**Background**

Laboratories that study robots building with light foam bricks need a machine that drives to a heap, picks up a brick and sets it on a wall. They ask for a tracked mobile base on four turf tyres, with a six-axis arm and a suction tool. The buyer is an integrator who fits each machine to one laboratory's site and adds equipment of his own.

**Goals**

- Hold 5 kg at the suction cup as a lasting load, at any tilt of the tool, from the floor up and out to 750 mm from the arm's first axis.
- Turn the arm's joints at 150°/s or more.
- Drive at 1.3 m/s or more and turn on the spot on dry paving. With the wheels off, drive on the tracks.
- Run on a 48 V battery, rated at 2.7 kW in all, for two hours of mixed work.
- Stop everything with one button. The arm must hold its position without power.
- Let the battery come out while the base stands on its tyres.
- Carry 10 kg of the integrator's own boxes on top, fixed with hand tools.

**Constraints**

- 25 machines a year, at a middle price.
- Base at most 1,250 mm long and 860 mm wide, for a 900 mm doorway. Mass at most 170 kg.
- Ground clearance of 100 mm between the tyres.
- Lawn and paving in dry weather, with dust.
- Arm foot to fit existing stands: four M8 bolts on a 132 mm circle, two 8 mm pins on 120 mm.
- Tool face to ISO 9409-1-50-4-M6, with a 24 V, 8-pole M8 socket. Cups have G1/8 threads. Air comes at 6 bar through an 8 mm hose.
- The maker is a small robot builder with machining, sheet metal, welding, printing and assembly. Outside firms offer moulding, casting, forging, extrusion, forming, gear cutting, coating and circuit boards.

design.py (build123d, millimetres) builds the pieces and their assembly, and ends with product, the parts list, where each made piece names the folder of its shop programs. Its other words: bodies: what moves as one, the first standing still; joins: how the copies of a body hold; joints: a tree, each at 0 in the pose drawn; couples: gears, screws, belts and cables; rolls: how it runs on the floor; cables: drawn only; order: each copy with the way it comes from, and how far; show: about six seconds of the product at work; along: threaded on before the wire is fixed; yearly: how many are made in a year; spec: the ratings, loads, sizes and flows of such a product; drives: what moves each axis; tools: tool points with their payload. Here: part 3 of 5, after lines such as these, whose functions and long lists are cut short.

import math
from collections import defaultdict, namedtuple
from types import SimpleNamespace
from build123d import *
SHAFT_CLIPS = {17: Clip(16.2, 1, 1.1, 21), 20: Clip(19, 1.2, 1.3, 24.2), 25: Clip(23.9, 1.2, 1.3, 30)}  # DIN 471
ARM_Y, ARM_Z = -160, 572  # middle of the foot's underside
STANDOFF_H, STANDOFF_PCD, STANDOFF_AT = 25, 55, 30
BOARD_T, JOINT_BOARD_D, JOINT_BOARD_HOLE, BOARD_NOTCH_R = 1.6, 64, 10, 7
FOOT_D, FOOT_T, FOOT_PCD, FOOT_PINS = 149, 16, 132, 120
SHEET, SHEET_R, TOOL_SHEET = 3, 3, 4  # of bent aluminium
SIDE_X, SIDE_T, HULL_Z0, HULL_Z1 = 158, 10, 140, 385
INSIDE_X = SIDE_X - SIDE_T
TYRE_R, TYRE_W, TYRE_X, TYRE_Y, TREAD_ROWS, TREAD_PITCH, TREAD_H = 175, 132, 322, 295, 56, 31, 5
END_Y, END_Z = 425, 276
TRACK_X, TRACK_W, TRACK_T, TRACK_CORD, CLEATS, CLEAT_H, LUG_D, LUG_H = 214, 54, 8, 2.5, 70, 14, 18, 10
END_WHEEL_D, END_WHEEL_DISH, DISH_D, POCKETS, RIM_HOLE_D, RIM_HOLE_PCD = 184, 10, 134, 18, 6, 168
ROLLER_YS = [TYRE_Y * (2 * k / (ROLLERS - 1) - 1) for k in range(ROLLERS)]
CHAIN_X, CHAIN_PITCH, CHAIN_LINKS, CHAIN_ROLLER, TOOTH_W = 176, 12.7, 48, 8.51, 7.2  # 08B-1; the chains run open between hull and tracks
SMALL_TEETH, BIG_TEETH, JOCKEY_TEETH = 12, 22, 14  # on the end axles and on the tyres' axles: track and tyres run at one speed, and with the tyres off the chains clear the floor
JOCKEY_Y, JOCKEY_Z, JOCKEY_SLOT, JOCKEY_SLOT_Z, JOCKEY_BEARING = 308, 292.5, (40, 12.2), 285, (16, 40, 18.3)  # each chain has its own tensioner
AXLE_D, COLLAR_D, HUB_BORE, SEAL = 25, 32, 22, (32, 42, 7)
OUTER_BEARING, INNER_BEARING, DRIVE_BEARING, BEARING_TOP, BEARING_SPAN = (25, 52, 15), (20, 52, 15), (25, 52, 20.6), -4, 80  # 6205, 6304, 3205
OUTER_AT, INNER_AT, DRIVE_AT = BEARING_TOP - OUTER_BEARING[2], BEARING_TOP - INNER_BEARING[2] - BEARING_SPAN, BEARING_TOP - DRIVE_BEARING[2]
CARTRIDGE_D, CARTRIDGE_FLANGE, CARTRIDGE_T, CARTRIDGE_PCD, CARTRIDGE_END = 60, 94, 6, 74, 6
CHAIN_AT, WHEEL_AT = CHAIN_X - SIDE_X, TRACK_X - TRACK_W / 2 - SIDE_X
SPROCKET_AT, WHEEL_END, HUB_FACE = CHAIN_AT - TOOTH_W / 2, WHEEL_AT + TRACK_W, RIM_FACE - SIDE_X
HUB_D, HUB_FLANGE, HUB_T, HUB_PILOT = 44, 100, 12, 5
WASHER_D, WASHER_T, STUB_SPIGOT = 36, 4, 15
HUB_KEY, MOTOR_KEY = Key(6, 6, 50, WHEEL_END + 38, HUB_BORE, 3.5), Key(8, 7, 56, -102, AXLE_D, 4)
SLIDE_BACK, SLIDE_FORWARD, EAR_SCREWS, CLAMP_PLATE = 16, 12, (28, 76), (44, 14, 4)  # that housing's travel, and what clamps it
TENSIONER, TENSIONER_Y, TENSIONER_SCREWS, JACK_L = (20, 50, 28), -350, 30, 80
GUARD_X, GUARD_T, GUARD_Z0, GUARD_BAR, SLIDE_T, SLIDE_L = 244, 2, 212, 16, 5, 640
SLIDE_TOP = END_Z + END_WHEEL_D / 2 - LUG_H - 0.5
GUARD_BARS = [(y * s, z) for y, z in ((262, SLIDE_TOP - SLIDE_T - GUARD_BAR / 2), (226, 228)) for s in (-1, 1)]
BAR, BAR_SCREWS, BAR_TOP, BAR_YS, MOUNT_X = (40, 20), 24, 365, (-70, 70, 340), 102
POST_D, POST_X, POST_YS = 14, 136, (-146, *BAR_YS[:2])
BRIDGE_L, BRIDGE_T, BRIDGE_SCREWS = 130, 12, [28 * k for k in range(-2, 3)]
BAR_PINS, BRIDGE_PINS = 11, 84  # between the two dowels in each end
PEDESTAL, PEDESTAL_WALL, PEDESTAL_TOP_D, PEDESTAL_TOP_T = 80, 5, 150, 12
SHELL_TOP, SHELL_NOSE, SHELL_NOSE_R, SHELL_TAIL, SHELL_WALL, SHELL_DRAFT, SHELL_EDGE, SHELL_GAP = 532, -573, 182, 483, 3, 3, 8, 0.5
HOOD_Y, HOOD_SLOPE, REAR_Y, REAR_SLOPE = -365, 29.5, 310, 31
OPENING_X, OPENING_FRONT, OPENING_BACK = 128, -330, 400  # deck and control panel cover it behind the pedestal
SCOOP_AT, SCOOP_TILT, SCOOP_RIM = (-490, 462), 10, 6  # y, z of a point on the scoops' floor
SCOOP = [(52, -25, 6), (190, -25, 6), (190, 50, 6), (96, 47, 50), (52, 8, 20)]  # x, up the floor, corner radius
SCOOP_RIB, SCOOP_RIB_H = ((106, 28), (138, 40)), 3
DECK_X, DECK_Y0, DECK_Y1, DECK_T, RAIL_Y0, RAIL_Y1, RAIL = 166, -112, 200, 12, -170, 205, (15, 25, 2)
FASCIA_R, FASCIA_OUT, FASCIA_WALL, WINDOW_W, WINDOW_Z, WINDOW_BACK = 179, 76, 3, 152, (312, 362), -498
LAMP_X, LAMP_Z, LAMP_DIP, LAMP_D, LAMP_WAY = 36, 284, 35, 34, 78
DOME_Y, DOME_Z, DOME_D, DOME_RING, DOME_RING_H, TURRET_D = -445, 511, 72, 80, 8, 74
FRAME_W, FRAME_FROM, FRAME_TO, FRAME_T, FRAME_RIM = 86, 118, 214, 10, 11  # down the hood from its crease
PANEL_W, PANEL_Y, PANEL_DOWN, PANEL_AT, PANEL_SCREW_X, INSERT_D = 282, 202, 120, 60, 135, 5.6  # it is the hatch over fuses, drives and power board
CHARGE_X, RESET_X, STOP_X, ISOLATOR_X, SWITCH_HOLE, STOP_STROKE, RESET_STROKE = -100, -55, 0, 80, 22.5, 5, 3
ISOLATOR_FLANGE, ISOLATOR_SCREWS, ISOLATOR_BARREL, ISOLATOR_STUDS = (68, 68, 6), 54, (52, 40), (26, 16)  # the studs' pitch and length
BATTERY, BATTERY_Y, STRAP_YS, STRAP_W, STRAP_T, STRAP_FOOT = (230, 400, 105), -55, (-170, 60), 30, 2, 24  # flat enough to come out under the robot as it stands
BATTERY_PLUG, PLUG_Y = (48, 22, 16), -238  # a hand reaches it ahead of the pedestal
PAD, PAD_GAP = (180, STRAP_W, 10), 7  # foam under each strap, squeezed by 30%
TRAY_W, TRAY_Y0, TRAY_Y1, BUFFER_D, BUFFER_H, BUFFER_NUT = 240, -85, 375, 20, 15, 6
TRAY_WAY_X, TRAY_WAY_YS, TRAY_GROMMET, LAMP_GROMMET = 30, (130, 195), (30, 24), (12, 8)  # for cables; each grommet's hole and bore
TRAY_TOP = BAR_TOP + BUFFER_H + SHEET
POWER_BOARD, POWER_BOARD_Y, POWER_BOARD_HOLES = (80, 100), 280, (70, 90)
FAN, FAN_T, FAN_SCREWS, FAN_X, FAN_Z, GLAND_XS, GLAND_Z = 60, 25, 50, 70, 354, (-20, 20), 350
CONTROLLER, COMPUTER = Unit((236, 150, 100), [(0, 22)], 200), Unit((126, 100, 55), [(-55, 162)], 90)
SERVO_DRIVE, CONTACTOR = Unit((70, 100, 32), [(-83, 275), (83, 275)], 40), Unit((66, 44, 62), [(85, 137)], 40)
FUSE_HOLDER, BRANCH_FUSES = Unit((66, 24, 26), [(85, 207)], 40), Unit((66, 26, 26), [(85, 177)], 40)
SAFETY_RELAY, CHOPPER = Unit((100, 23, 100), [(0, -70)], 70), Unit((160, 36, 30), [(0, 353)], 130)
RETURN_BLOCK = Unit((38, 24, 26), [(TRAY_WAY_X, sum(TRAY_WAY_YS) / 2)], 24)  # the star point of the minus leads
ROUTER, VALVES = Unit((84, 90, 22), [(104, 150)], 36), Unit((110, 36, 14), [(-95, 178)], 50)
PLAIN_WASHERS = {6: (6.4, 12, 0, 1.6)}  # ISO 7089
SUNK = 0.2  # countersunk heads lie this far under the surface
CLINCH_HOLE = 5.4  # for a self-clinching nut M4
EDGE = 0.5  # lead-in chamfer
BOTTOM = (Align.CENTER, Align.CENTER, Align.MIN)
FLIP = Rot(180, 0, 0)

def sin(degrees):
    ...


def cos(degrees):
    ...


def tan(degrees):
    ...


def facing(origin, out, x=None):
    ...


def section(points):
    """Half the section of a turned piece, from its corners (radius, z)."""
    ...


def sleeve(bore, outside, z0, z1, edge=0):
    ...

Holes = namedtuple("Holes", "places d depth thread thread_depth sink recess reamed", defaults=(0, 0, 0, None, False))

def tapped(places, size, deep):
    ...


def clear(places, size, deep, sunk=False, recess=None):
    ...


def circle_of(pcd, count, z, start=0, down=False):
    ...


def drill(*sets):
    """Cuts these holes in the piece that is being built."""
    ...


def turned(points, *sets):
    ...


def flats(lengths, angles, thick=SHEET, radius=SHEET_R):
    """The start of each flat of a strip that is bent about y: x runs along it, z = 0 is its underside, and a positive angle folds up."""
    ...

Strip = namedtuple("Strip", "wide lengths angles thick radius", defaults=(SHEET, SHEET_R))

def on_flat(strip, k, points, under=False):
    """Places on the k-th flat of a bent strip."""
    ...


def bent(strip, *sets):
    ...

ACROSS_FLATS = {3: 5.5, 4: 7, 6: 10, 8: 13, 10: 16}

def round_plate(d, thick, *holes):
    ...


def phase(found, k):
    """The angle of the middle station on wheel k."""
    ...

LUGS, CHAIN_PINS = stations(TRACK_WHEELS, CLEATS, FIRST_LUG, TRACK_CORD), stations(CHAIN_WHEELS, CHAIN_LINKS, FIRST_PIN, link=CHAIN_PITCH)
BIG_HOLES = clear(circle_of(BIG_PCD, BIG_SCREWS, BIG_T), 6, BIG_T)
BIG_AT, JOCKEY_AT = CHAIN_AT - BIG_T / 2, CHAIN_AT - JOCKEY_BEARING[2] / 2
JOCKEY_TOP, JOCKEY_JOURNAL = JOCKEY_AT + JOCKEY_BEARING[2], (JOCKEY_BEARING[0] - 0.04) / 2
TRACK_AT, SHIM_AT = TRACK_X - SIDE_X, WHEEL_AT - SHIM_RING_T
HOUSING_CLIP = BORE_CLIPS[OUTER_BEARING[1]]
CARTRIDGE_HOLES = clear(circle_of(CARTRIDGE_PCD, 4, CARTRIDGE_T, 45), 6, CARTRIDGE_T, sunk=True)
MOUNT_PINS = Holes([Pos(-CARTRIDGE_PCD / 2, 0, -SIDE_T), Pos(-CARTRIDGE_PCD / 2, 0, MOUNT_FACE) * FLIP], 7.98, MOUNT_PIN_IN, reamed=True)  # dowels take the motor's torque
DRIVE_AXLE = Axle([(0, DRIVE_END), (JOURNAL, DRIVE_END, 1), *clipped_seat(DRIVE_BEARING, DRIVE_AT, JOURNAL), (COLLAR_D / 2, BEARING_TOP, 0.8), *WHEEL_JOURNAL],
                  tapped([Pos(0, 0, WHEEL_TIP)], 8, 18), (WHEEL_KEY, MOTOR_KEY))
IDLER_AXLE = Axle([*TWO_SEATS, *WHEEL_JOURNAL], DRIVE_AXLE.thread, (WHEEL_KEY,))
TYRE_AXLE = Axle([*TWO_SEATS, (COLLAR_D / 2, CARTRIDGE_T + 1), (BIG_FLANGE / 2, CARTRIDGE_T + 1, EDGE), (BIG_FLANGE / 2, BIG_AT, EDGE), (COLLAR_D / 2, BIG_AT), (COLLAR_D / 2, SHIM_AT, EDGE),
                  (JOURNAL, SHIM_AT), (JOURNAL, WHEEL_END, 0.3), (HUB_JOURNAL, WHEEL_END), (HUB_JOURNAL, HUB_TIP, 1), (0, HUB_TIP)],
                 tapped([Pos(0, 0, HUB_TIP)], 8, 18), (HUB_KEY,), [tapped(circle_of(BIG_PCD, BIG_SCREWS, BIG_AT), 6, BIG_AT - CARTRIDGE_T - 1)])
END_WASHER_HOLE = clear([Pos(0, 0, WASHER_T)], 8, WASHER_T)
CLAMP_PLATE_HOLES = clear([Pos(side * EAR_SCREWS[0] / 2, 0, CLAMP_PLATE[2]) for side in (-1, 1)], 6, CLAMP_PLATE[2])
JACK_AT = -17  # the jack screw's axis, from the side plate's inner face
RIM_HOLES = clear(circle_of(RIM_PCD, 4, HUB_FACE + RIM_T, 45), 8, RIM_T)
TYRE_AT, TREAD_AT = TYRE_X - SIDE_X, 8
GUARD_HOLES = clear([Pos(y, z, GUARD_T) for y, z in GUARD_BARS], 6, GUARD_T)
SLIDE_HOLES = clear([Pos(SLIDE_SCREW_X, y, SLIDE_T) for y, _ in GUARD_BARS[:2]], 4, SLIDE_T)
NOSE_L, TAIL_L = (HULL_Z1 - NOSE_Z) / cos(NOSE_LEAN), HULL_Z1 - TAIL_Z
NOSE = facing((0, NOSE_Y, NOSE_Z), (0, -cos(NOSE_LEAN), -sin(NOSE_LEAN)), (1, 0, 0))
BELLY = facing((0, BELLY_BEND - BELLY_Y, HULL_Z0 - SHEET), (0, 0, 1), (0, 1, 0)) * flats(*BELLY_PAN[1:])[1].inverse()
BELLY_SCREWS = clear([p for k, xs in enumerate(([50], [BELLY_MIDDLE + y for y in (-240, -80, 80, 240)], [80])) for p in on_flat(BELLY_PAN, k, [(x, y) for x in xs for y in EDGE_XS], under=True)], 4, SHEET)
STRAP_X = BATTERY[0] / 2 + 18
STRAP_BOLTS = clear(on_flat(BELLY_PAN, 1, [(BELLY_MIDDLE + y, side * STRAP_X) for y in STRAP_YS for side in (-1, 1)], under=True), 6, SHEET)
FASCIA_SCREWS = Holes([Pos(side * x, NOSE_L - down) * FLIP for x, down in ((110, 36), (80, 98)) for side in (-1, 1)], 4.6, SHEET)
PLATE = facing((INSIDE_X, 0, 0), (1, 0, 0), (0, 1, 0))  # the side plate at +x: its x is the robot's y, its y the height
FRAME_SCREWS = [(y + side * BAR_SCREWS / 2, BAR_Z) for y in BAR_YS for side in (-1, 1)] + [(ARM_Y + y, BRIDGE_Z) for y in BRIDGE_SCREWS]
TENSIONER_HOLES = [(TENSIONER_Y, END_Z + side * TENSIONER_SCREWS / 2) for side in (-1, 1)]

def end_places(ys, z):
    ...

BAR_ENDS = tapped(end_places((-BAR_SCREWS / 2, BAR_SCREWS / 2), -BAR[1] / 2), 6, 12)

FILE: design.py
BAR_DOWELS = Holes([p for side in (-1, 1) for p in end_places([0], (side * BAR_PINS - BAR[1]) / 2)], 3.98, 6, reamed=True)
BAR_POSTS = clear([Pos(side * POST_X, 0, -BAR[1]) * FLIP for side in (-1, 1)], 6, BAR[1])
BAR_BUFFERS = tapped([Pos(side * MOUNT_X, 0) for side in (-1, 1)], 6, 12)
BRIDGE_ENDS = tapped(end_places(BRIDGE_SCREWS, -BRIDGE_T / 2), 6, 12)
BRIDGE_DOWELS = Holes(end_places((-BRIDGE_PINS / 2, BRIDGE_PINS / 2), -BRIDGE_T / 2), 5.98, 8, reamed=True)
BRIDGE_POSTS = clear([Pos(side * POST_X, POST_YS[0] - ARM_Y, -BRIDGE_T) * FLIP for side in (-1, 1)], 6, BRIDGE_T)
POST_L, PEDESTAL_L = SHELL_TOP - SHELL_WALL - BAR_TOP, ARM_Z - PEDESTAL_TOP_T - BAR_TOP
POST_THREADS = tapped([FLIP, Pos(0, 0, POST_L)], 6, 13)
SADDLE_SCREWS = tapped([facing((x, -PEDESTAL / 2, PEDESTAL_L - 38), (0, -1, 0), (1, 0, 0)) for x in (-20, 20)], 5, PEDESTAL_WALL)
TOP_THREADS = tapped(circle_of(FOOT_PCD, 4, PEDESTAL_TOP_T, 45), 8, PEDESTAL_TOP_T)
TOP_DOWELS = Holes(circle_of(FOOT_PINS, 2, PEDESTAL_TOP_T, 90), 7.98, PEDESTAL_TOP_T, reamed=True)


def make_cross_bar():
    with BuildPart() as bar:
        Box(2 * INSIDE_X, *BAR, align=(Align.CENTER, Align.CENTER, Align.MAX))
        drill(BAR_ENDS, BAR_DOWELS, BAR_POSTS, BAR_BUFFERS)
    return bar.part


def make_shell_post():
    return turned(sleeve(0, POST_D, 0, POST_L), POST_THREADS)


def make_bridge():
    with BuildPart() as bridge:
        with BuildSketch(Plane.XY.offset(-BRIDGE_T)):
            RectangleRounded(2 * INSIDE_X, BRIDGE_L, 2)
            Circle(25, mode=Mode.SUBTRACT)
        extrude(amount=BRIDGE_T)
        drill(BRIDGE_ENDS, BRIDGE_DOWELS, BRIDGE_POSTS)
    return bridge.part


def make_pedestal_post():
    with BuildPart() as post:
        with BuildSketch():
            RectangleRounded(PEDESTAL, PEDESTAL, 2 * PEDESTAL_WALL)
            RectangleRounded(PEDESTAL - 2 * PEDESTAL_WALL, PEDESTAL - 2 * PEDESTAL_WALL, PEDESTAL_WALL, mode=Mode.SUBTRACT)
        extrude(amount=PEDESTAL_L)
        drill(SADDLE_SCREWS)
    return post.part


def make_pedestal_top():
    return round_plate(PEDESTAL_TOP_D, PEDESTAL_TOP_T, Holes([Pos(0, 0, PEDESTAL_TOP_T)], 40, PEDESTAL_TOP_T), TOP_THREADS, TOP_DOWELS)


def make_cable_saddle():
    with BuildPart() as saddle:
        with BuildSketch():
            SlotCenterToCenter(40, 13)
        extrude(amount=2)
        with BuildSketch(Plane.XZ):
            Circle(8)
            Rectangle(16, 16, align=(Align.CENTER, Align.MAX), mode=Mode.SUBTRACT)
        extrude(amount=6, both=True)
        Cylinder(6, 20, rotation=(90, 0, 0), mode=Mode.SUBTRACT)
        drill(clear([Pos(x, 0, 2) for x in (-20, 20)], 5, 2))
    return saddle.part


# ---------------------------------------------------------------- covers
HOOD = Pos(0, HOOD_Y, SHELL_TOP) * Rot(HOOD_SLOPE, 0, 0)  # its -y runs down the hood
SCOOP_FLOOR = Pos(0, *SCOOP_AT) * Rot(SCOOP_TILT, 0, 0)
PANEL_PLACE = Pos(0, REAR_Y, SHELL_TOP) * Rot(-REAR_SLOPE, 0, 0) * Pos(0, PANEL_AT)
PANEL_BEND = SHEET_R * tan(REAR_SLOPE / 2)
PANEL, PANEL_FRONT = Strip(PANEL_W, (REAR_Y - PANEL_Y - PANEL_BEND, PANEL_DOWN - PANEL_BEND), (-REAR_SLOPE,)), facing((0, PANEL_Y, SHELL_TOP), (0, 0, 1), (0, 1, 0))
CHARGE_SPOT, RESET_SPOT, STOP_SPOT, ISOLATOR_SPOT = (PANEL_PLACE * Pos(x, 0, SHEET) for x in (CHARGE_X, RESET_X, STOP_X, ISOLATOR_X))
ISOLATOR_HOLES = clear([Pos(sx * ISOLATOR_SCREWS / 2, sy * ISOLATOR_SCREWS / 2, ISOLATOR_FLANGE[2]) for sx in (-1, 1) for sy in (-1, 1)], 4, ISOLATOR_FLANGE[2])
PANEL_SCREWS = clear([p for k, xs in enumerate(((14, 88), (100,))) for p in on_flat(PANEL, k, [(x, side * PANEL_SCREW_X) for x in xs for side in (-1, 1)])], 4, SHEET)
PANEL_HOLES = (PANEL_SCREWS, Holes([PANEL_FRONT.inverse() * spot for spot in (CHARGE_SPOT, RESET_SPOT, STOP_SPOT)], SWITCH_HOLE, SHEET),
               Holes([PANEL_FRONT.inverse() * ISOLATOR_SPOT], ISOLATOR_BARREL[0] + 1, SHEET),
               clear([PANEL_FRONT.inverse() * ISOLATOR_SPOT * p * Pos(0, 0, -ISOLATOR_FLANGE[2]) for p in ISOLATOR_HOLES.places], 4, SHEET))
FRAME_FEET = [Pos(side * (FRAME_W - FRAME_RIM) / 2, -down) * FLIP for side in (-1, 1) for down in (FRAME_FROM + 30, FRAME_TO - 12)]
ANTENNA_AT, EYE_AT, LEAD_AT = FRAME_TO - 26, FRAME_FROM + 38, (HOOD_Y - DOME_Y) / cos(HOOD_SLOPE)
SHELL_SCREWS = clear([Pos(side * POST_X, y, SHELL_TOP) for y in POST_YS for side in (-1, 1)], 6, SHELL_WALL + 1)
SHELL_MOUNT_SCREWS = clear([HOOD * p * Pos(0, 0, SHELL_WALL) for p in FRAME_FEET], 3, SHELL_WALL + 0.5)
SHELL_LEADS = Holes([HOOD * Pos(0, -down) for down in (LEAD_AT, EYE_AT, ANTENNA_AT)], 12, SHELL_WALL + 1)
SHELL_INSERTS = Holes([PANEL_FRONT * p * Pos(0, 0, -SHEET) for p in PANEL_SCREWS.places], INSERT_D, SHELL_WALL + 1)


def scoop(inset):
    """What is taken out of the hood for the scoop at +x: a sloping floor under a drafted brow."""
    floor, lean = Plane(SCOOP_FLOOR).offset(-inset), 20
    with BuildPart() as cutter:
        with BuildSketch(floor) as plan:
            Polygon(*[corner[:2] for corner in SCOOP], align=None)
            for x, y, r in SCOOP:
                fillet(plan.vertices().sort_by_distance((x, y, 0))[0], r)
            if inset:
                offset(amount=inset * tan(45 - lean / 2))
        extrude(amount=50, taper=-lean)
        fillet(cutter.faces().sort_by(Axis(floor.origin, floor.z_dir))[0].edges(), 4 + inset)
    return cutter.part


def scoop_rib(inset):
    """A round bead on the floor of the scoop at +x."""
    (x0, y0), (x1, y1), r = *SCOOP_RIB, SHELL_WALL + SCOOP_RIB_H - inset
    axis = SCOOP_FLOOR * Pos((x0 + x1) / 2, (y0 + y1) / 2, -SHELL_WALL) * Rot(0, 0, math.degrees(math.atan2(y1 - y0, x1 - x0)))
    with BuildPart() as rib:
        with BuildSketch(Plane(axis * Rot(-90, 0, 0))) as half:
            SlotCenterToCenter(math.dist(*SCOOP_RIB), 2 * r)
            split(bisect_by=Plane.ZX)
        revolve(axis=Axis.X.located(axis))
    return rib.part


def shell_body(inset):
    """The shell as a solid: its outside, or with inset the room in it."""
    corner = SHELL_NOSE + SHELL_NOSE_R - math.sqrt(SHELL_NOSE_R ** 2 - SIDE_X ** 2)
    right, rib = scoop(inset), scoop_rib(inset)
    with BuildPart() as body:
        with BuildSketch(Plane.XY.offset(HULL_Z1)) as plan:
            with BuildLine():
                ThreePointArc((-SIDE_X, corner), (0, SHELL_NOSE), (SIDE_X, corner))
                Polyline((SIDE_X, corner), (SIDE_X, SHELL_TAIL), (-SIDE_X, SHELL_TAIL), (-SIDE_X, corner))
            make_face()
            fillet(plan.vertices().group_by(Axis.Y)[0], 50)
            fillet(plan.vertices().group_by(Axis.Y)[-1], 16)
            if inset:
                offset(amount=-inset)
        extrude(amount=SHELL_TOP - HULL_Z1 + 10, taper=SHELL_DRAFT)
        with BuildSketch(Plane.YZ) as side:
            Polygon((HOOD_Y - 300, HULL_Z0), (REAR_Y + 300, HULL_Z0), (REAR_Y + 300, SHELL_TOP - 300 * tan(REAR_SLOPE)), (REAR_Y, SHELL_TOP), (HOOD_Y, SHELL_TOP),
                    (HOOD_Y - 300, SHELL_TOP - 300 * tan(HOOD_SLOPE)), align=None)
            fillet(side.vertices().group_by(Axis.Y)[-1], 20)
            if inset:
                offset(amount=-inset)
        extrude(amount=2 * SIDE_X, both=True, mode=Mode.INTERSECT)
        roof = body.faces().filter_by(lambda face: face.normal_at().Z > 0.5).edges()
        walls = body.faces().filter_by(lambda face: abs(face.normal_at().Z) < 0.1).edges()
        fillet([edge for edge in walls if edge in roof], SHELL_EDGE - inset)
        add([right, right.mirror(Plane.YZ)], mode=Mode.SUBTRACT)
        fillet(body.edges(Select.NEW), SCOOP_RIM - inset)
        add([rib, rib.mirror(Plane.YZ)])
    return body.part


def shell_opening():
    with BuildSketch() as opening:
        with Locations((0, OPENING_FRONT)):
            Rectangle(2 * OPENING_X, OPENING_BACK - OPENING_FRONT, align=(Align.CENTER, Align.MIN))
        fillet(opening.vertices().group_by(Axis.Y)[-1], 10)
        fillet(opening.vertices().group_by(Axis.Y)[0], OPENING_X - 4)
    return opening.sketch


def make_shell():
    outside, room, opening = shell_body(0), shell_body(SHELL_WALL), shell_opening()
    with BuildPart() as shell:
        add(outside)
        add(room, mode=Mode.SUBTRACT)
        with BuildSketch(Plane.XY.offset(SHELL_TOP)):
            add(opening)
        extrude(amount=(OPENING_BACK - REAR_Y) * tan(REAR_SLOPE) + 2 * SHELL_WALL, both=True, mode=Mode.SUBTRACT)
        split(bisect_by=Plane.XY.offset(HULL_Z1 + SHELL_GAP))  # it rests on its posts, clear of the hull's plates
        drill(SHELL_SCREWS, SHELL_MOUNT_SCREWS, SHELL_LEADS, SHELL_INSERTS)
    return shell.part


FASCIA_CENTRE = (NOSE * Pos(0, NOSE_L, SHEET + FASCIA_OUT - FASCIA_R)).position
LAMPS = [facing((x, FASCIA_CENTRE.Y - math.sqrt(FASCIA_R ** 2 - x ** 2 - (FASCIA_CENTRE.Z - LAMP_Z) ** 2), LAMP_Z), (0, -cos(LAMP_DIP), -sin(LAMP_DIP))) * Pos(0, 0, -6)
         for x in (-LAMP_X, LAMP_X)]  # the floors of their pockets


def make_fascia():
    """A bowl under the hood, with a window for a scanner and pockets for two lamps."""
    pilots = Holes([NOSE * p * Pos(0, 0, -SHEET) for p in FASCIA_SCREWS.places], 3.2, 15)
    window, high = (0, WINDOW_BACK - 50, sum(WINDOW_Z) / 2), WINDOW_Z[1] - WINDOW_Z[0]
    with BuildPart() as room:
        with Locations(FASCIA_CENTRE):
            Sphere(FASCIA_R - FASCIA_WALL, rotation=(0, 90, 90))
        with Locations(window):
            Box(WINDOW_W + 2 * FASCIA_WALL, 100 + 2 * FASCIA_WALL, high + 2 * FASCIA_WALL, mode=Mode.SUBTRACT)
        with Locations(*pilots.places):
            Cylinder(5, 90, mode=Mode.SUBTRACT)
        with Locations(*[lamp * Pos(0, 0, -FASCIA_WALL) for lamp in LAMPS]):
            Cylinder(LAMP_D / 2 + 3.5, 30, align=BOTTOM, mode=Mode.SUBTRACT)
    with BuildPart() as fascia:
        with Locations(FASCIA_CENTRE):
            Sphere(FASCIA_R, rotation=(0, 90, 90))
        add(room.part, mode=Mode.SUBTRACT)
        split(bisect_by=Plane(NOSE).offset(SHEET))
        split(bisect_by=Plane.XY.offset(HULL_Z1 - 0.6), keep=Keep.BOTTOM)
        with BuildSketch(Plane.XZ.offset(-WINDOW_BACK)), Locations((0, window[2])):
            RectangleRounded(WINDOW_W, high, 8)
        extrude(amount=100, mode=Mode.SUBTRACT)
        with BuildSketch(Plane.XZ.offset(-WINDOW_BACK)), Locations((0, WINDOW_Z[0] + 18)), GridLocations(12, 0, 11, 1):
            SlotOverall(24, 4, rotation=90)
        extrude(amount=-FASCIA_WALL - 1, mode=Mode.SUBTRACT)
        with Locations(*LAMPS):
            Cylinder(LAMP_D / 2 + 0.5, 30, align=BOTTOM, mode=Mode.SUBTRACT)
        drill(pilots, clear(LAMPS, 10, FASCIA_WALL + 1))
    return fascia.part


def make_lamp_body():
    return turned([(2, -14), (5, -14, 0.6), (5, 0), (LAMP_D / 2, 0), (LAMP_D / 2, 7, 1.5), (11.5, 7), (11.5, 3), (0, 3), (0, 0), (2, 0)])


def make_lamp_lens():
    return turned([(0, 3), (11.5, 3), (11.5, 6.5), (9, 8), (5, 9.1), (0, 9.5)])


DOME = HOOD.inverse() * Pos(0, DOME_Y, DOME_Z)  # on the camera mount
DOME_THREADS = Holes(circle_of(44, 3, 0, 30, down=True), 3, 7, 3, 7)
DOME_SCREWS = clear([DOME * p * Pos(0, 0, 4) for p in DOME_THREADS.places], 3, 4.5)
FRAME_FLOOR = 2.5


def make_camera_mount():
    """A flat frame on the hood, and an upright turret for the dome camera."""
    with BuildPart() as mount:
        with BuildSketch(), Locations((0, -(FRAME_FROM + FRAME_TO) / 2)):
            RectangleRounded(FRAME_W, FRAME_TO - FRAME_FROM, 3)
        extrude(amount=FRAME_T)
        chamfer(mount.edges().group_by(Axis.Z)[-1], 1)
        with BuildSketch(Plane.XY.offset(FRAME_FLOOR)), Locations((0, FRAME_RIM - FRAME_TO)):
            RectangleRounded(FRAME_W - 2 * FRAME_RIM, FRAME_TO - FRAME_FROM - 32, 3, align=(Align.CENTER, Align.MIN))
        extrude(amount=FRAME_T, mode=Mode.SUBTRACT)
        with BuildSketch(Plane(DOME)):
            Circle(TURRET_D / 2)
        extrude(amount=-60)
        with BuildSketch(Plane(DOME).offset(-4)):
            Circle(TURRET_D / 2 - 3)
        extrude(amount=-60, mode=Mode.SUBTRACT)
        split(bisect_by=Plane.XY)
        drill(Holes(FRAME_FEET, 2.2, 8), DOME_SCREWS, Holes([DOME], 12, 5), Holes([Pos(0, -down, FRAME_FLOOR) for down in (EYE_AT, ANTENNA_AT)], 8, FRAME_FLOOR))
    return mount.part


def make_dome_base():
    return turned([(0, 0), (DOME_RING / 2, 0, 1), (DOME_RING / 2, DOME_RING_H, 2), (0, DOME_RING_H)], DOME_THREADS._replace(thread=0))


def make_dome_glass():
    r, middle = DOME_D / 2, DOME_RING_H + 6
    with BuildPart() as glass:
        with BuildSketch(Plane.XZ):
            with BuildLine():
                for radius in (r, r - 2):
                    Line((radius, DOME_RING_H), (radius, middle))
                    CenterArc((0, middle), radius, 0, 90)
                Line((r, DOME_RING_H), (r - 2, DOME_RING_H))
                Line((0, middle + r), (0, middle + r - 2))
            make_face()
        revolve(axis=Axis.Z)
    return glass.part


def make_dome_head():
    with BuildPart() as head:
        with Locations((0, 0, DOME_RING_H)):
            Cylinder(28, 6, align=BOTTOM)
        with Locations((0, 0, DOME_RING_H + 18)):
            Sphere(17)
            Cylinder(8, 22, rotation=(80, 0, 0), align=BOTTOM)
    return head.part


def make_box(size, corner, *holes):
    with BuildPart() as box:
        with BuildSketch():
            RectangleRounded(*size[:2], corner)
        extrude(amount=size[2])
        drill(*holes)
    return box.part


def make_nose_camera():
    with BuildPart() as camera:
        with BuildSketch():
            RectangleRounded(44, 24, 4)
        extrude(amount=9)
        with Locations((0, -2, 8)):
            Cylinder(7, 10, rotation=(55, 0, 0), align=BOTTOM)
    return camera.part


def make_control_panel():
    """With its screws out, it folds forward onto the deck with all its leads on."""
    return bent(PANEL, *PANEL_HOLES)


def make_headed_insert():
    r = INSERT_D / 2 + 0.02
    return turned([(2, -3), (4.5, -3), (4.5, 0), (r, 0), (r, SHELL_WALL - 0.5, 0.3), (2, SHELL_WALL - 0.5)])


BARREL = [(0, -42), (10, -42), (10, -16), (11, -16), (11, 0)]  # of a 22 mm panel device, with its contacts


def make_stop_body():
    return turned([*BARREL, (27, 0), (27, 1.5), (14, 1.5), (14, 12), (11.05, 12), (11.05, 2), (0, 2)])


def make_stop_button():
    return turned([(0, 2 + STOP_STROKE), (11, 2 + STOP_STROKE), (11, 20), (20, 22), (20, 28), (16, 32), (0, 34)])


def make_reset_body():
    return turned([*BARREL, (15, 0), (15, 10, 1), (11.05, 10), (11.05, 2), (0, 2)])


def make_reset_button():
    return turned(sleeve(0, 22, 2 + RESET_STROKE, 10, EDGE))


def make_isolator_body():
    (d, deep), (pitch, long), top = ISOLATOR_BARREL, ISOLATOR_STUDS, ISOLATOR_FLANGE[2] + 8
    with BuildPart() as body:
        with BuildSketch():
            RectangleRounded(*ISOLATOR_FLANGE[:2], 7)
        extrude(amount=ISOLATOR_FLANGE[2])
        revolve(section(sleeve(0, d, -deep, top, 2)), Axis.Z)
        with BuildSketch(Plane.XY.offset(-deep)), GridLocations(pitch, 0, 2, 1):
            RegularPolygon(ACROSS_FLATS[8] / 2, 6, major_radius=False)  # the nuts on its studs
        extrude(amount=-long)
        drill(ISOLATOR_HOLES, Holes([Pos(0, 0, top)], 12.1, 20))
    return body.part


def make_isolator_knob():
    top = ISOLATOR_FLANGE[2] + 8
    with BuildPart() as knob:
        with BuildSketch(Plane.XY.offset(top)):
            SlotOverall(52, 16)
        extrude(amount=18, taper=4)
        revolve(section(sleeve(0, 12, top - 20, top)), Axis.Z)
    return knob.part


def make_charge_socket():
    return turned([*BARREL, (15, 0), (15, 4), (12, 4), (12, 12, 1), (9, 12), (9, 2), (0, 2)])


def unit_threads(unit):
    return Holes([Pos(side * unit.feet / 2, 0) * FLIP for side in (-1, 1)], 4, 10, 4, 10)


def unit_feet(units, thick):
    """The holes for these units' screws, on the underside of a plate."""
    return clear([Pos(x, y, -thick) * p for unit in units for x, y in unit.at for p in unit_threads(unit).places], 4, thick)


def make_unit(unit, ribs=0, holes=None):
    """A bought box with two tapped feet or other holes, and cooling ribs on its lid."""
    wide, long, high = unit.size
    with BuildPart() as box:
        with BuildSketch():
            RectangleRounded(wide, long, 4)
        extrude(amount=high)
        if ribs:
            with Locations((0, 0, high)), GridLocations(wide / (ribs + 1), 0, ribs, 1):
                Box(wide / (ribs + 1) / 2, long - 40, 12, mode=Mode.SUBTRACT)
        drill(holes or unit_threads(unit)._replace(thread=0))
    return box.part


def make_valve():
    with BuildPart() as valve:
        with BuildSketch():
            RectangleRounded(16, 30, 2)
        extrude(amount=16)
        with Locations((0, 0, 16)):
            Cylinder(5, 6, align=BOTTOM)
    return valve.part


RAIL_MIDDLE, RAIL_SCREW_X = (RAIL_Y0 + RAIL_Y1) / 2, DECK_X - 9
RAIL_HOLES = clear([Pos(RAIL_SCREW_X - DECK_X, y, RAIL[2]) for y in (-110, 0, 110)], 3, RAIL[2])
DECK_SCREWS = clear([Pos(side * POST_X, y) for y in POST_YS[1:] for side in (-1, 1)], 6, DECK_T)
DECK_PILOTS = Holes([Pos(side * RAIL_SCREW_X, RAIL_MIDDLE + p.position.Y) for side in (-1, 1) for p in RAIL_HOLES.places], 2, 9)
DECK_FEET = unit_feet((ROUTER, VALVES), DECK_T)


def deck_outline():
    with BuildSketch() as outline:
        with Locations((0, (DECK_Y0 + DECK_Y1) / 2)):
            RectangleRounded(2 * DECK_X, DECK_Y1 - DECK_Y0, 3)
    return outline.sketch


def make_deck():
    with BuildPart() as deck:
        extrude(deck_outline(), amount=-DECK_T)
        drill(DECK_SCREWS, DECK_PILOTS, DECK_FEET)
    return deck.part


def make_deck_rail():
    """An angle: one leg lies on the deck, the other hangs beside it."""
    wide, high, wall = RAIL
    with BuildPart() as rail:
        with BuildSketch(Plane.XZ):
            Polygon((wall, wall), (wall - wide, wall), (wall - wide, 0), (0, 0), (0, wall - high), (wall, wall - high), align=None)
        extrude(amount=(RAIL_Y1 - RAIL_Y0) / 2, both=True)
        drill(RAIL_HOLES)
    return rail.part


# ---------------------------------------------------------------- battery and electronics
BATTERY_TRAY = Strip(2 * STRAP_X + 24, (20, BATTERY[1] - 3, 20), (90, 90), STRAP_T, STRAP_T)
BATTERY_TRAY_HOLES = clear(on_flat(BATTERY_TRAY, 1, [(BATTERY_TRAY.lengths[1] / 2 + y - BATTERY_Y, side * STRAP_X) for y in STRAP_YS for side in (-1, 1)]), 6, STRAP_T)

STRAP_LEG = BATTERY[2] + PAD_GAP - 3 * STRAP_T
STRAP = Strip(STRAP_W, (STRAP_FOOT, STRAP_LEG, BATTERY[0] - 3, STRAP_LEG, STRAP_FOOT), (90, -90, -90, 90), STRAP_T, STRAP_T)
STRAP_HALF = STRAP_FOOT + 3 * STRAP_T + STRAP.lengths[2] / 2
STRAP_HOLES = clear(on_flat(STRAP, 0, [(STRAP_HALF - STRAP_X, 0)]) + on_flat(STRAP, 4, [(STRAP_FOOT - STRAP_HALF + STRAP_X, 0)]), 6, STRAP_T)
TRAY = Strip(TRAY_Y1 - TRAY_Y0, (14, TRAY_W, 14), (90, 90))
TRAY_PLACE = Pos(-TRAY_W / 2, (TRAY_Y0 + TRAY_Y1) / 2, TRAY_TOP - SHEET) * flats(*TRAY[1:])[1].inverse()
ON_TRAY = TRAY_PLACE.inverse() * Pos(0, 0, TRAY_TOP)  # the robot's x and y, on the tray's floor
TRAY_UNITS = {"Arm controller": CONTROLLER, "Computer": COMPUTER, "Contactor": CONTACTOR, "Fuse holder": FUSE_HOLDER, "Branch fuses": BRANCH_FUSES,
              "Safety relay": SAFETY_RELAY, "Brake chopper": CHOPPER, "Return block": RETURN_BLOCK}
DRIVE_SCREWS = clear([Pos(side * SERVO_DRIVE.feet / 2, 0, SERVO_DRIVE.size[2]) for side in (-1, 1)], 4, SERVO_DRIVE.size[2], recess=(8, 8))  # from above, through the hatch
BUFFERS = [(side * MOUNT_X, y) for y in (BAR_YS[0], BAR_YS[2]) for side in (-1, 1)]
BOARD_CORNERS = [(sx * POWER_BOARD_HOLES[0] / 2, sy * POWER_BOARD_HOLES[1] / 2) for sx in (-1, 1) for sy in (-1, 1)]
TRAY_FEET = clear([ON_TRAY * p for p in unit_feet(TRAY_UNITS.values(), SHEET).places], 4, SHEET)
TRAY_NUTS = Holes([ON_TRAY * p for p in unit_feet([SERVO_DRIVE], SHEET).places], CLINCH_HOLE, SHEET)
TRAY_SCREWS = clear([ON_TRAY * Pos(x, y) for x, y in BUFFERS], 6, SHEET)
TRAY_THREADS = tapped([ON_TRAY * Pos(x, POWER_BOARD_Y + y) for x, y in BOARD_CORNERS], 3, SHEET)
TRAY_WAYS = Holes([ON_TRAY * Pos(TRAY_WAY_X, y) for y in TRAY_WAY_YS], TRAY_GROMMET[0], SHEET)


def make_battery_tray():
    return bent(BATTERY_TRAY, BATTERY_TRAY_HOLES)


def make_battery_strap():
    return bent(STRAP, STRAP_HOLES)


def make_electronics_tray():
    return bent(TRAY, TRAY_FEET, TRAY_NUTS, TRAY_SCREWS, TRAY_THREADS, TRAY_WAYS)


def make_battery():
    with BuildPart() as battery:
        Box(*BATTERY, align=BOTTOM)
        fillet(battery.edges(), 5)
    return battery.part


def make_rubber_buffer():
    return turned([(0, -10), (3, -10, 0.6), (3, 0), (BUFFER_D / 2, 0), (BUFFER_D / 2, BUFFER_H), (3, BUFFER_H), (3, BUFFER_H - BUFFER_NUT), (0, BUFFER_H - BUFFER_NUT)])


def make_power_board():
    return make_box((*POWER_BOARD, BOARD_T), 3, Holes([Pos(x, y, BOARD_T) for x, y in BOARD_CORNERS], 3.2, BOARD_T))


FAN_CORNERS = Holes([Pos(sx * FAN_SCREWS / 2, sy * FAN_SCREWS / 2) for sx in (-1, 1) for sy in (-1, 1)], 4.3, FAN_T)


def make_fan():
    with BuildPart() as fan:
        with BuildSketch():
            RectangleRounded(FAN, FAN, 4)
            Circle(FAN / 2 - 1.5, mode=Mode.SUBTRACT)
            Circle(13)
            with PolarLocations(0, 2, 45, 180):
                Rectangle(FAN - 2, 2.5)
        extrude(amount=-FAN_T)
        with Locations((0, 0, -FAN_T / 2)), PolarLocations(19, 4):
            Box(15, 20, 1, rotation=(35, 0, 0))
        drill(FAN_CORNERS)
    return fan.part


def make_grommet(hole, bore):
    r = hole / 2
    return turned([(bore / 2, -SHEET - 3), (r, -SHEET - 3), (r + 1.2, -SHEET), (r, -SHEET), (r, 0), (r + 2, 0), (r + 2, 2, 1), (bore / 2, 2)])


def make_cable_gland():
    """Its dome nut is drawn tight on the cable."""
    with BuildPart() as gland:
        revolve(section([(3.5, -8), (8, -8, 0.6), (8, 23, 2), (3.5, 23)]), Axis.Z)
        for z, high in ((0, 5.5), (8, 9)):
            with BuildSketch(Plane.XY.offset(z)):
                RegularPolygon(9.5, 6, major_radius=False)
                Circle(7, mode=Mode.SUBTRACT)
            extrude(amount=high)
    return gland.part


# ---------------------------------------------------------------- where each copy sits, and when it goes in
places, bodies, joins, joints, couples, drives, order = defaultdict(list), defaultdict(list, frame=[]), [], [], [], [], []
UP, DOWN = [0, 0, 1], [0, 0, -1]


def point(frame, x=0, y=0, z=0):
    return [round(v, 3) for v in (frame * Pos(x, y, z)).position]


def way(frame, x=0, y=0, z=1):
    return [round(v, 6) for v in ((frame * Pos(x, y, z)).position - frame.position).normalized()]


def put(piece, place, body="frame", to=None, by=None):
    """One more copy of a piece; it may be joined to another copy."""
    places[piece].append(place)
    name = f"{piece}-{len(places[piece])}"
    bodies[body].append(name)
    if to:
        joins.append([name, to, by])
    return name


def first(*names):
    return {"put": list(names)}


def fit(names, direction, travel):
    return {"put": [names] if isinstance(names, str) else names, "from": direction, "travel": travel}


def wound(name, how="wound"):
    return {"put": [name], "in_place": how}


def aside(name, steps):
    order.append({"group": name, "steps": steps})
    return "@" + name


def screwed(piece, frame, holes, body="frame", lift=0, at_once=20, further=2):
    """A screw in each hole, and the steps that put them in."""
    seat, steps = lift - (holes.recess[1] if holes.recess else SUNK if holes.sink else 0), defaultdict(list)
    for hole in holes.places:
        place = frame * hole * Pos(0, 0, seat)
        steps[tuple(way(place))].append(put(piece, place, body))
    travel = float(piece.rpartition("x")[2]) - min(seat, 0) + further
    return [fit(names[k:k + at_once], list(direction), travel) for direction, names in steps.items() for k in range(0, len(names), at_once)]


def washered(piece, frame, holes):
    washers = [put("Washer M6", frame * p) for p in holes.places]
    return [fit(washers, UP, 10), *screwed(piece, frame, holes, lift=PLAIN_WASHERS[6][3])]


def hinge(name, on, moves, frame, axis=None, span=None, **more):
    joints.append({"name": name, "type": "hinge", "on": on, "moves": moves, "at": point(frame), "axis": axis or way(frame), **({"range": span} if span else {}), **more})


def plunger(name, on, frame, stroke, unit):
    """The moving part of a bought unit, which keeps it at either end."""
    joints.append({"name": name, "type": "slide", "on": on, "moves": name, "at": point(frame), "axis": way(frame), "range": [0, stroke], "holds_by": unit})


def bearing(code, place, fixed, turning, pressed_on=None):
    return [put(f"Bearing {code} outer ring", place, fixed), put(f"Bearing {code} inner ring", place, turning, pressed_on, "press")]


def doweled(piece, frame, holes, to):
    """A dowel is pressed to the floor of each hole."""
    return [fit(put(piece, frame * p * Pos(0, 0, -holes.depth), to=to, by="press"), way(frame * p), holes.depth + 4) for p in holes.places]


def on_side(side, y, z, angle=0):
    """On a side plate's outer face, z outward; angle turns its x from the tail toward the top."""
    return facing((side * SIDE_X, y, z), (side, 0, 0), (0, cos(angle), sin(angle)))


def lay_frame():
    pedestal = Pos(0, ARM_Y, BAR_TOP)
    bridge = put("Bridge", pedestal)
    post = put("Pedestal post", pedestal, to=bridge, by="weld")  # MIG fillets all round
    top = put("Pedestal top", pedestal * Pos(0, 0, PEDESTAL_L), to=post, by="weld")
    weldment = aside("pedestal weldment", [first(bridge), fit(post, UP, 20), fit(top, UP, 20)])
    dowels = [put("Dowel 8x20", pedestal * Pos(0, 0, PEDESTAL_L) * p * Pos(0, 0, -PEDESTAL_TOP_T), to=top, by="press") for p in TOP_DOWELS.places]
    saddle = pedestal * SADDLE_SCREWS.places[0] * Pos(20, 0)

    def posts(y):
        return fit([put("Shell post", Pos(side * POST_X, y, BAR_TOP)) for side in (-1, 1)], UP, 20)

    members = [aside("pedestal", [first(weldment), fit(dowels, UP, 25), *doweled("Dowel 6x16", pedestal, BRIDGE_DOWELS, bridge), posts(POST_YS[0]),
                                  *screwed("Cap screw M6x20", pedestal, BRIDGE_POSTS), fit(put("Cable saddle", saddle), way(saddle), 20),
                                  *screwed("Button screw M5x8", pedestal, SADDLE_SCREWS, lift=2)])]
    for y in BAR_YS:
        bar = Pos(0, y, BAR_TOP)
        bar_copy = put("Cross bar", bar)
        steps = [first(bar_copy), *doweled("Dowel 4x12", bar, BAR_DOWELS, bar_copy)]
        if y in POST_YS:
            steps += [posts(y), *screwed("Cap screw M6x30", bar, BAR_POSTS)]
        if y in (BAR_YS[0], BAR_YS[2]):
            steps.append(fit([put("Rubber buffer", bar * p) for p in BAR_BUFFERS.places], UP, 15))
        members.append(aside(f"cross bar at {y}", steps))

    plates, screws = [], []
    for side, name in ((-1, "left"), (1, "right")):
        out, back = [side, 0, 0], [-side, 0, 0]
        steps = [first(put("Side plate", Pos(0 if side > 0 else -SIDE_X - INSIDE_X, 0) * PLATE))]
        stubs = [on_side(side, y, TYRE_R) for y in ROLLER_YS[1:-1]]
        steps.append(fit([put("Roller stub", stub) for stub in stubs], out, 20))
        washers = [stub * Pos(0, 0, -SIDE_T) * FLIP for stub in stubs]
        steps += [fit([put("End washer", washer) for washer in washers], back, 20), *screwed("Button screw M8x20", Pos(), clear(washers, 8, WASHER_T), lift=WASHER_T)]
        bars = [on_side(side, y, z, 90) for y, z in GUARD_BARS]
        steps.append(fit([put("Guard bar", bar) for bar in bars], out, 20))
        steps += screwed("Cap screw M6x20", Pos(), clear([bar * Pos(0, 0, -SIDE_T) * FLIP for bar in bars], 6, SIDE_T))
        steps.append(fit(put("Tensioner block", on_side(side, TENSIONER_Y, END_Z) * Pos(0, 0, -SIDE_T)), back, 20))
        steps += screwed("Button screw M6x20", Pos(), clear([on_side(side, y, z) for y, z in TENSIONER_HOLES], 6, SIDE_T))
        plates.append(aside(f"{name} side", steps))
        screws.append(screwed("Button screw M6x20", Pos(), clear([on_side(side, y, z) for y, z in FRAME_SCREWS], 6, SIDE_T)))
    return [first(plates[0]), *(fit(member, [1, 0, 0], 60) for member in members), *screws[0], fit(plates[1], [1, 0, 0], 80), *screws[1]]


def lay_axle(name, piece, side, y, z, angle):
    """An axle in its housing, built aside: the axle goes in from outboard, then its bearings from inboard."""
    fixed, turning, inward = on_side(side, y, z), on_side(side, y, z, angle), [-side, 0, 0]
    size, case = {"Drive axle": (DRIVE_AXLE, "Drive housing"), "Idler axle": (IDLER_AXLE, "Idler housing"), "Tyre axle": (TYRE_AXLE, "Axle housing")}[piece]
    housing_copy, axle_copy = put(case, fixed), put(piece, turning, name)
    hinge(name, "frame", name, fixed * Pos(0, 0, OUTER_AT), [1, 0, 0])
    steps = [first(housing_copy), fit(put("Shaft seal", fixed * Pos(0, 0, CARTRIDGE_T - 2 - SEAL[2]), to=housing_copy, by="press"), inward, 115), fit(axle_copy, [side, 0, 0], 160)]
    if size is DRIVE_AXLE:
        last, bore = DRIVE_AT, DRIVE_BEARING[0]
        steps.append(fit(bearing(3205, fixed * Pos(0, 0, DRIVE_AT), "frame", name, axle_copy), inward, 140))
    else:
        last, bore = INNER_AT, INNER_BEARING[0]
        steps += [fit(bearing(6205, fixed * Pos(0, 0, OUTER_AT), "frame", name, axle_copy), inward, 110), fit(put("Bearing spacer", fixed), inward, 95),
                  fit(bearing(6304, fixed * Pos(0, 0, INNER_AT), "frame", name, axle_copy), inward, 30)]
    steps += [fit(put(f"Bore circlip {OUTER_BEARING[1]}", fixed * Pos(0, 0, last - HOUSING_CLIP.thick), to=housing_copy, by="snap"), inward, 120),
              fit(put(f"Shaft circlip {bore}", turning * Pos(0, 0, last - SHAFT_CLIPS[bore].thick), name, axle_copy, "snap"), inward, 120)]
    steps += [fit(put(f"Key {key.wide}x{key.high}x{key.long}", turning, name), way(turning, 1, 0, 0), 12) for key in size.keys if key != HUB_KEY]
    return aside(name, steps)


def lay_jockey(name, side, y, angle, drive, sprocket, chain):
    """It is lifted in its slot until the chain is taut, and its bolt, tightened to 60 N m, clamps it there."""
    frame, out = on_side(side, y, JOCKEY_Z), [side, 0, 0]
    parts = [put("Jockey sprocket", on_side(side, y, JOCKEY_Z, angle) * Pos(0, 0, JOCKEY_AT), name), put("Jockey ring", frame * Pos(0, 0, JOCKEY_AT))]
    hinge(name, "frame", name, frame * Pos(0, 0, CHAIN_AT), [1, 0, 0])
    couples.append({"follows": name, "drive": drive, "between": [parts[0], sprocket], "belt": chain})
    seat = frame * Pos(0, 0, JOCKEY_TOP)
    group = aside(name, [first(put("Jockey stub", frame)), fit(parts, out, 25)])
    return [fit(put("T-nut M10", frame * Pos(0, 0, -SIDE_T)), [-side, 0, 0], 8), fit(group, out, 40), *screwed("Flange bolt M10x45", seat, clear([Pos()], 10, 0))]


def lay_roller(name, frame, carrier, travel, drive, wheel, track):
    """Its shim goes on first, and stays with the stub or axle that carries both."""
    roller = put("Roller", frame, name)
    hinge(name, "frame", name, frame * Pos(0, 0, TRACK_AT), [1, 0, 0])
    couples.append({"follows": name, "drive": drive, "between": [roller, wheel], "belt": track})
    group = aside(name, [first(roller), fit(put("Roller bush", frame, name, roller, "press"), way(frame), 60)])
    return [fit(part, way(frame), travel) for part in (put("Roller shim", frame * Pos(0, 0, SHIM_AT), carrier), group)]


def end_screw(frame, z, body):
    washer = frame * Pos(0, 0, z)
    return [fit(put("End washer", washer, body), way(frame), 20), *screwed("Button screw M8x20", washer, END_WASHER_HOLE, body)]


def lay_side(side, name):
    """Gearmotor, axles, chains, track and tyres of one side."""
    out, middle = [side, 0, 0], facing((side * TRACK_X, 0, 0), (1, 0, 0), (0, 1, 0))
    track, inner, outer, wheels, last = put("Track", middle), [], [], {}, []
    for end, which, piece in ((1, "rear", "Drive axle"), (-1, "front", "Idler axle")):
        axle_name, tyre_name = f"{name} {'drive' if end > 0 else 'idler'}", f"{name} {which} tyre"
        small, tyre_angle, jockey_angle = (90 - end * (90 - phase(CHAIN_PINS, k)) for k in range(3))  # the front chain is the rear one turned round
        lug, turns = phase(LUGS, int(end > 0)), [small + 360 * k / SMALL_TEETH for k in range(SMALL_TEETH)]
        angle = min(turns, key=lambda a: abs((a - lug + 180 / POCKETS) % (360 / POCKETS) - 180 / POCKETS))  # meshes with chain and track at once
        fixed, turning = on_side(side, end * END_Y, END_Z), on_side(side, end * END_Y, END_Z, angle)
        low, hub = on_side(side, end * TYRE_Y, TYRE_R), on_side(side, end * TYRE_Y, TYRE_R, tyre_angle)
        jack = []
        if end > 0:
            motor = [put("Gearmotor case", on_side(side, END_Y, END_Z, 180)), put("Gearmotor output", turning, axle_name)]
            drives.append({"joint": axle_name, "by": motor, "rated": 60, "peak": 145, "speed": 900, "brake": True})  # 110 N m and 1.5 m/s at the tyres
            mount = put("Motor mount", fixed)
            pinned = aside(f"{name} motor mount", [first(mount), *doweled("Dowel 8x20", fixed, MOUNT_PINS, mount)])
            inner += [{"put": [aside(f"{name} gearmotor", [first(*motor), fit(pinned, out, 20)])], "path": [[-side * 12, 0, 0], [0, 360, 0]]},
                      fit(lay_axle(axle_name, piece, side, END_Y, END_Z, angle), out, 160), *screwed("Sunk screw M6x70", fixed, CARTRIDGE_HOLES)]
        else:
            inner.append(fit(lay_axle(axle_name, piece, side, -END_Y, END_Z, angle), out, 160))
            for clamp in (fixed * Pos(0, up * EAR_SCREWS[1] / 2, -SIDE_T) * FLIP for up in (-1, 1)):
                inner += [fit(put("Clamp plate", clamp), way(clamp), 20), *screwed("Cap screw M6x20", clamp, CLAMP_PLATE_HOLES, further=60)]
            tip = facing((side * (INSIDE_X + JACK_AT), CARTRIDGE_D / 2 - END_Y - 0.02, END_Z), (0, 1, 0))
            jack = [fit(put("Thin nut M8", tip * Pos(0, 0, TENSIONER_Y + TENSIONER[0] / 2 - tip.position.Y)), [0, 1, 0], 10),
                    fit(put(f"Hex bolt M8x{JACK_L}", tip * Pos(0, 0, JACK_L)), [0, 1, 0], JACK_L)]
        inner += [fit(lay_axle(tyre_name, "Tyre axle", side, end * TYRE_Y, TYRE_R, tyre_angle), out, 120), *screwed("Sunk screw M6x16", low, CARTRIDGE_HOLES)]
        sprockets = [put("Large sprocket", hub * Pos(0, 0, BIG_AT), tyre_name), put("Small sprocket", turning * Pos(0, 0, SPROCKET_AT), axle_name)]
        chain = put("Chain", facing((side * CHAIN_X, 0, 0), (end, 0, 0), (0, end, 0)))
        couples.append({"follows": tyre_name, "drive": axle_name, "between": sprockets, "belt": chain})
        wheels[end] = put("End wheel", turning, axle_name)
        outer += [fit(sprockets, out, 160), *screwed("Cap screw M6x12", hub * Pos(0, 0, BIG_AT), BIG_HOLES, tyre_name),
                  *lay_jockey(f"{name} {which} jockey", side, end * JOCKEY_Y, jockey_angle, axle_name, sprockets[1], chain), *jack, wound(chain), fit(wheels[end], out, 60),
                  *end_screw(turning, WHEEL_END - END_WHEEL_DISH, axle_name), *lay_roller(f"{name} {which} roller", low, tyre_name, 140, f"{name} drive", wheels[1], track)]
        tread = facing((side * TYRE_X, end * TYRE_Y, TYRE_R), (1, 0, 0), (0, cos(TREAD_AT), sin(TREAD_AT)))
        wheel = [put("Rim", hub, tyre_name), put("Tyre", tread, tyre_name)]
        last += [fit(put("Key 6x6x50", hub, tyre_name), way(hub, 1, 0, 0), 10), fit(put("Wheel hub", hub, tyre_name), out, 90), *end_screw(hub, HUB_FACE + HUB_PILOT, tyre_name),
                 fit(wheel, out, 90), *screwed("Hex bolt M8x16", hub, RIM_HOLES, tyre_name)]
    couples.insert(0, {"follows": f"{name} idler", "drive": f"{name} drive", "between": [wheels[-1], wheels[1]], "belt": track})
    for k, y in enumerate(ROLLER_YS[1:-1], 1):
        stub = on_side(side, y, TYRE_R)
        outer += [*lay_roller(f"{name} roller {k}", stub, "frame", 70, f"{name} drive", wheels[1], track), *end_screw(stub, WHEEL_END, "frame")]
    slide, guard = Pos(0, 0, SLIDE_TOP - SLIDE_T) * Rot(0, 0, 90 - 90 * side), facing((side * GUARD_X, 0, 0), out, (0, side, 0))
    return [*inner, *outer, fit(put("Track slide", slide), UP, 30), *screwed("Button screw M4x12", slide, SLIDE_HOLES), wound(track),
            fit(put("Track guard", guard), out, 30), *screwed("Button screw M6x12", guard, GUARD_HOLES), *last]


def lay_board(frame, spots, body):
    """Standoffs, and the screws that go into them once the board lies there."""
    standoffs = fit([put("Standoff", frame * p, body) for p in spots], way(frame), 60)
    return standoffs, screwed("Button screw M3x6", frame, clear(spots, 3, BOARD_T), body, STANDOFF_H + BOARD_T)


def lay_inside():
    floor = HULL_Z0 + STRAP_T
    tray = facing((0, BATTERY_Y - BATTERY_TRAY.lengths[1] / 2, HULL_Z0), UP, (0, 1, 0)) * flats(*BATTERY_TRAY[1:])[1].inverse()
    straps = []
    for y in STRAP_YS:
        strap = put("Battery strap", Pos(-STRAP_HALF, y, floor))
        pad = put("Battery pad", Pos(0, y, floor + BATTERY[2] + PAD_GAP - PAD[2]), to=strap, by="glue")
        straps.append(fit(aside(f"strap at {y}", [first(strap), fit(pad, DOWN, 170)]), UP, 180))
    battery = [put("Battery", Pos(0, BATTERY_Y, floor)), put("Battery plug", Pos(0, PLUG_Y, floor + BATTERY[2]))]
    belly = aside("belly", [first(put("Belly pan", BELLY)), fit(put("Battery tray", tray), UP, 30), fit(battery, UP, 40),
                            *straps, *screwed("Button screw M6x16", BELLY, STRAP_BOLTS),
                            fit([put("Lock nut M6", Pos(side * STRAP_X, y, floor + STRAP_T)) for y in STRAP_YS for side in (-1, 1)], UP, 15)])
    units, servos = [put(name, Pos(*unit.at[0], TRAY_TOP)) for name, unit in TRAY_UNITS.items()], [Pos(x, y, TRAY_TOP) for x, y in SERVO_DRIVE.at]
    standoffs, screws = lay_board(Pos(0, POWER_BOARD_Y, TRAY_TOP), [Pos(x, y) for x, y in BOARD_CORNERS], "frame")
    shelf = put("Electronics tray", TRAY_PLACE)
    grommets = [put("Tray grommet", TRAY_PLACE * p, to=shelf, by="snap") for p in TRAY_WAYS.places]
    nuts = [put("Clinch nut M4", TRAY_PLACE * p, to=shelf, by="press") for p in TRAY_NUTS.places]
    electronics = aside("electronics", [first(shelf), fit(nuts, DOWN, 10), fit(grommets, UP, 10), fit(units, UP, 30), *screwed("Button screw M4x10", TRAY_PLACE, TRAY_FEET),
                                        fit([put("Servo drive", servo) for servo in servos], UP, 30), *(step for servo in servos for step in screwed("Cap screw M4x30", servo, DRIVE_SCREWS)),
                                        standoffs, fit(put("Power board", Pos(0, POWER_BOARD_Y, TRAY_TOP + STANDOFF_H)), UP, 30), *screws])
    # The pan with the battery rolls in under the nose on a trolley jack, which then lifts it
    return [{"put": [belly], "path": [[0, 0, -125], [0, -1000, 0]]}, *screwed("Button screw M4x12", BELLY, BELLY_SCREWS), fit(electronics, UP, 220),
            *washered("Button screw M6x10", TRAY_PLACE, TRAY_SCREWS)]


def lay_panel():
    devices = {CHARGE_SPOT: [put("Charge socket", CHARGE_SPOT), put("Charge cap", CHARGE_SPOT)], RESET_SPOT: [put("Reset switch", RESET_SPOT), put("Reset button", RESET_SPOT, "reset button")],
               STOP_SPOT: [put("Stop switch", STOP_SPOT), put("Stop button", STOP_SPOT, "stop button")]}
    isolator = [put("Isolator", ISOLATOR_SPOT), put("Isolator knob", ISOLATOR_SPOT, "isolator")]
    plunger("stop button", "frame", STOP_SPOT * Pos(0, 0, 10) * FLIP, STOP_STROKE, devices[STOP_SPOT])
    plunger("reset button", "frame", RESET_SPOT * Pos(0, 0, 8) * FLIP, RESET_STROKE, devices[RESET_SPOT])
    hinge("isolator", "frame", "isolator", ISOLATOR_SPOT, span=[0, 90], holds_by=isolator)
    out, back = way(PANEL_PLACE), way(PANEL_PLACE, z=-1)
    steps = [first(put("Control panel", PANEL_FRONT)), fit(isolator, out, 65), *screwed("Button screw M4x16", ISOLATOR_SPOT, ISOLATOR_HOLES),
             fit([put("Lock nut M4", ISOLATOR_SPOT * p * Pos(0, 0, -ISOLATOR_FLANGE[2] - SHEET) * FLIP) for p in ISOLATOR_HOLES.places], back, 10)]
    for spot, parts in devices.items():
        steps += [fit(parts, out, 50), fit(put("Panel nut", spot * Pos(0, 0, -SHEET) * FLIP), back, 45)]
    return [fit(aside("control panel", steps), UP, 100), *screwed("Button screw M4x10", PANEL_FRONT, PANEL_SCREWS)]
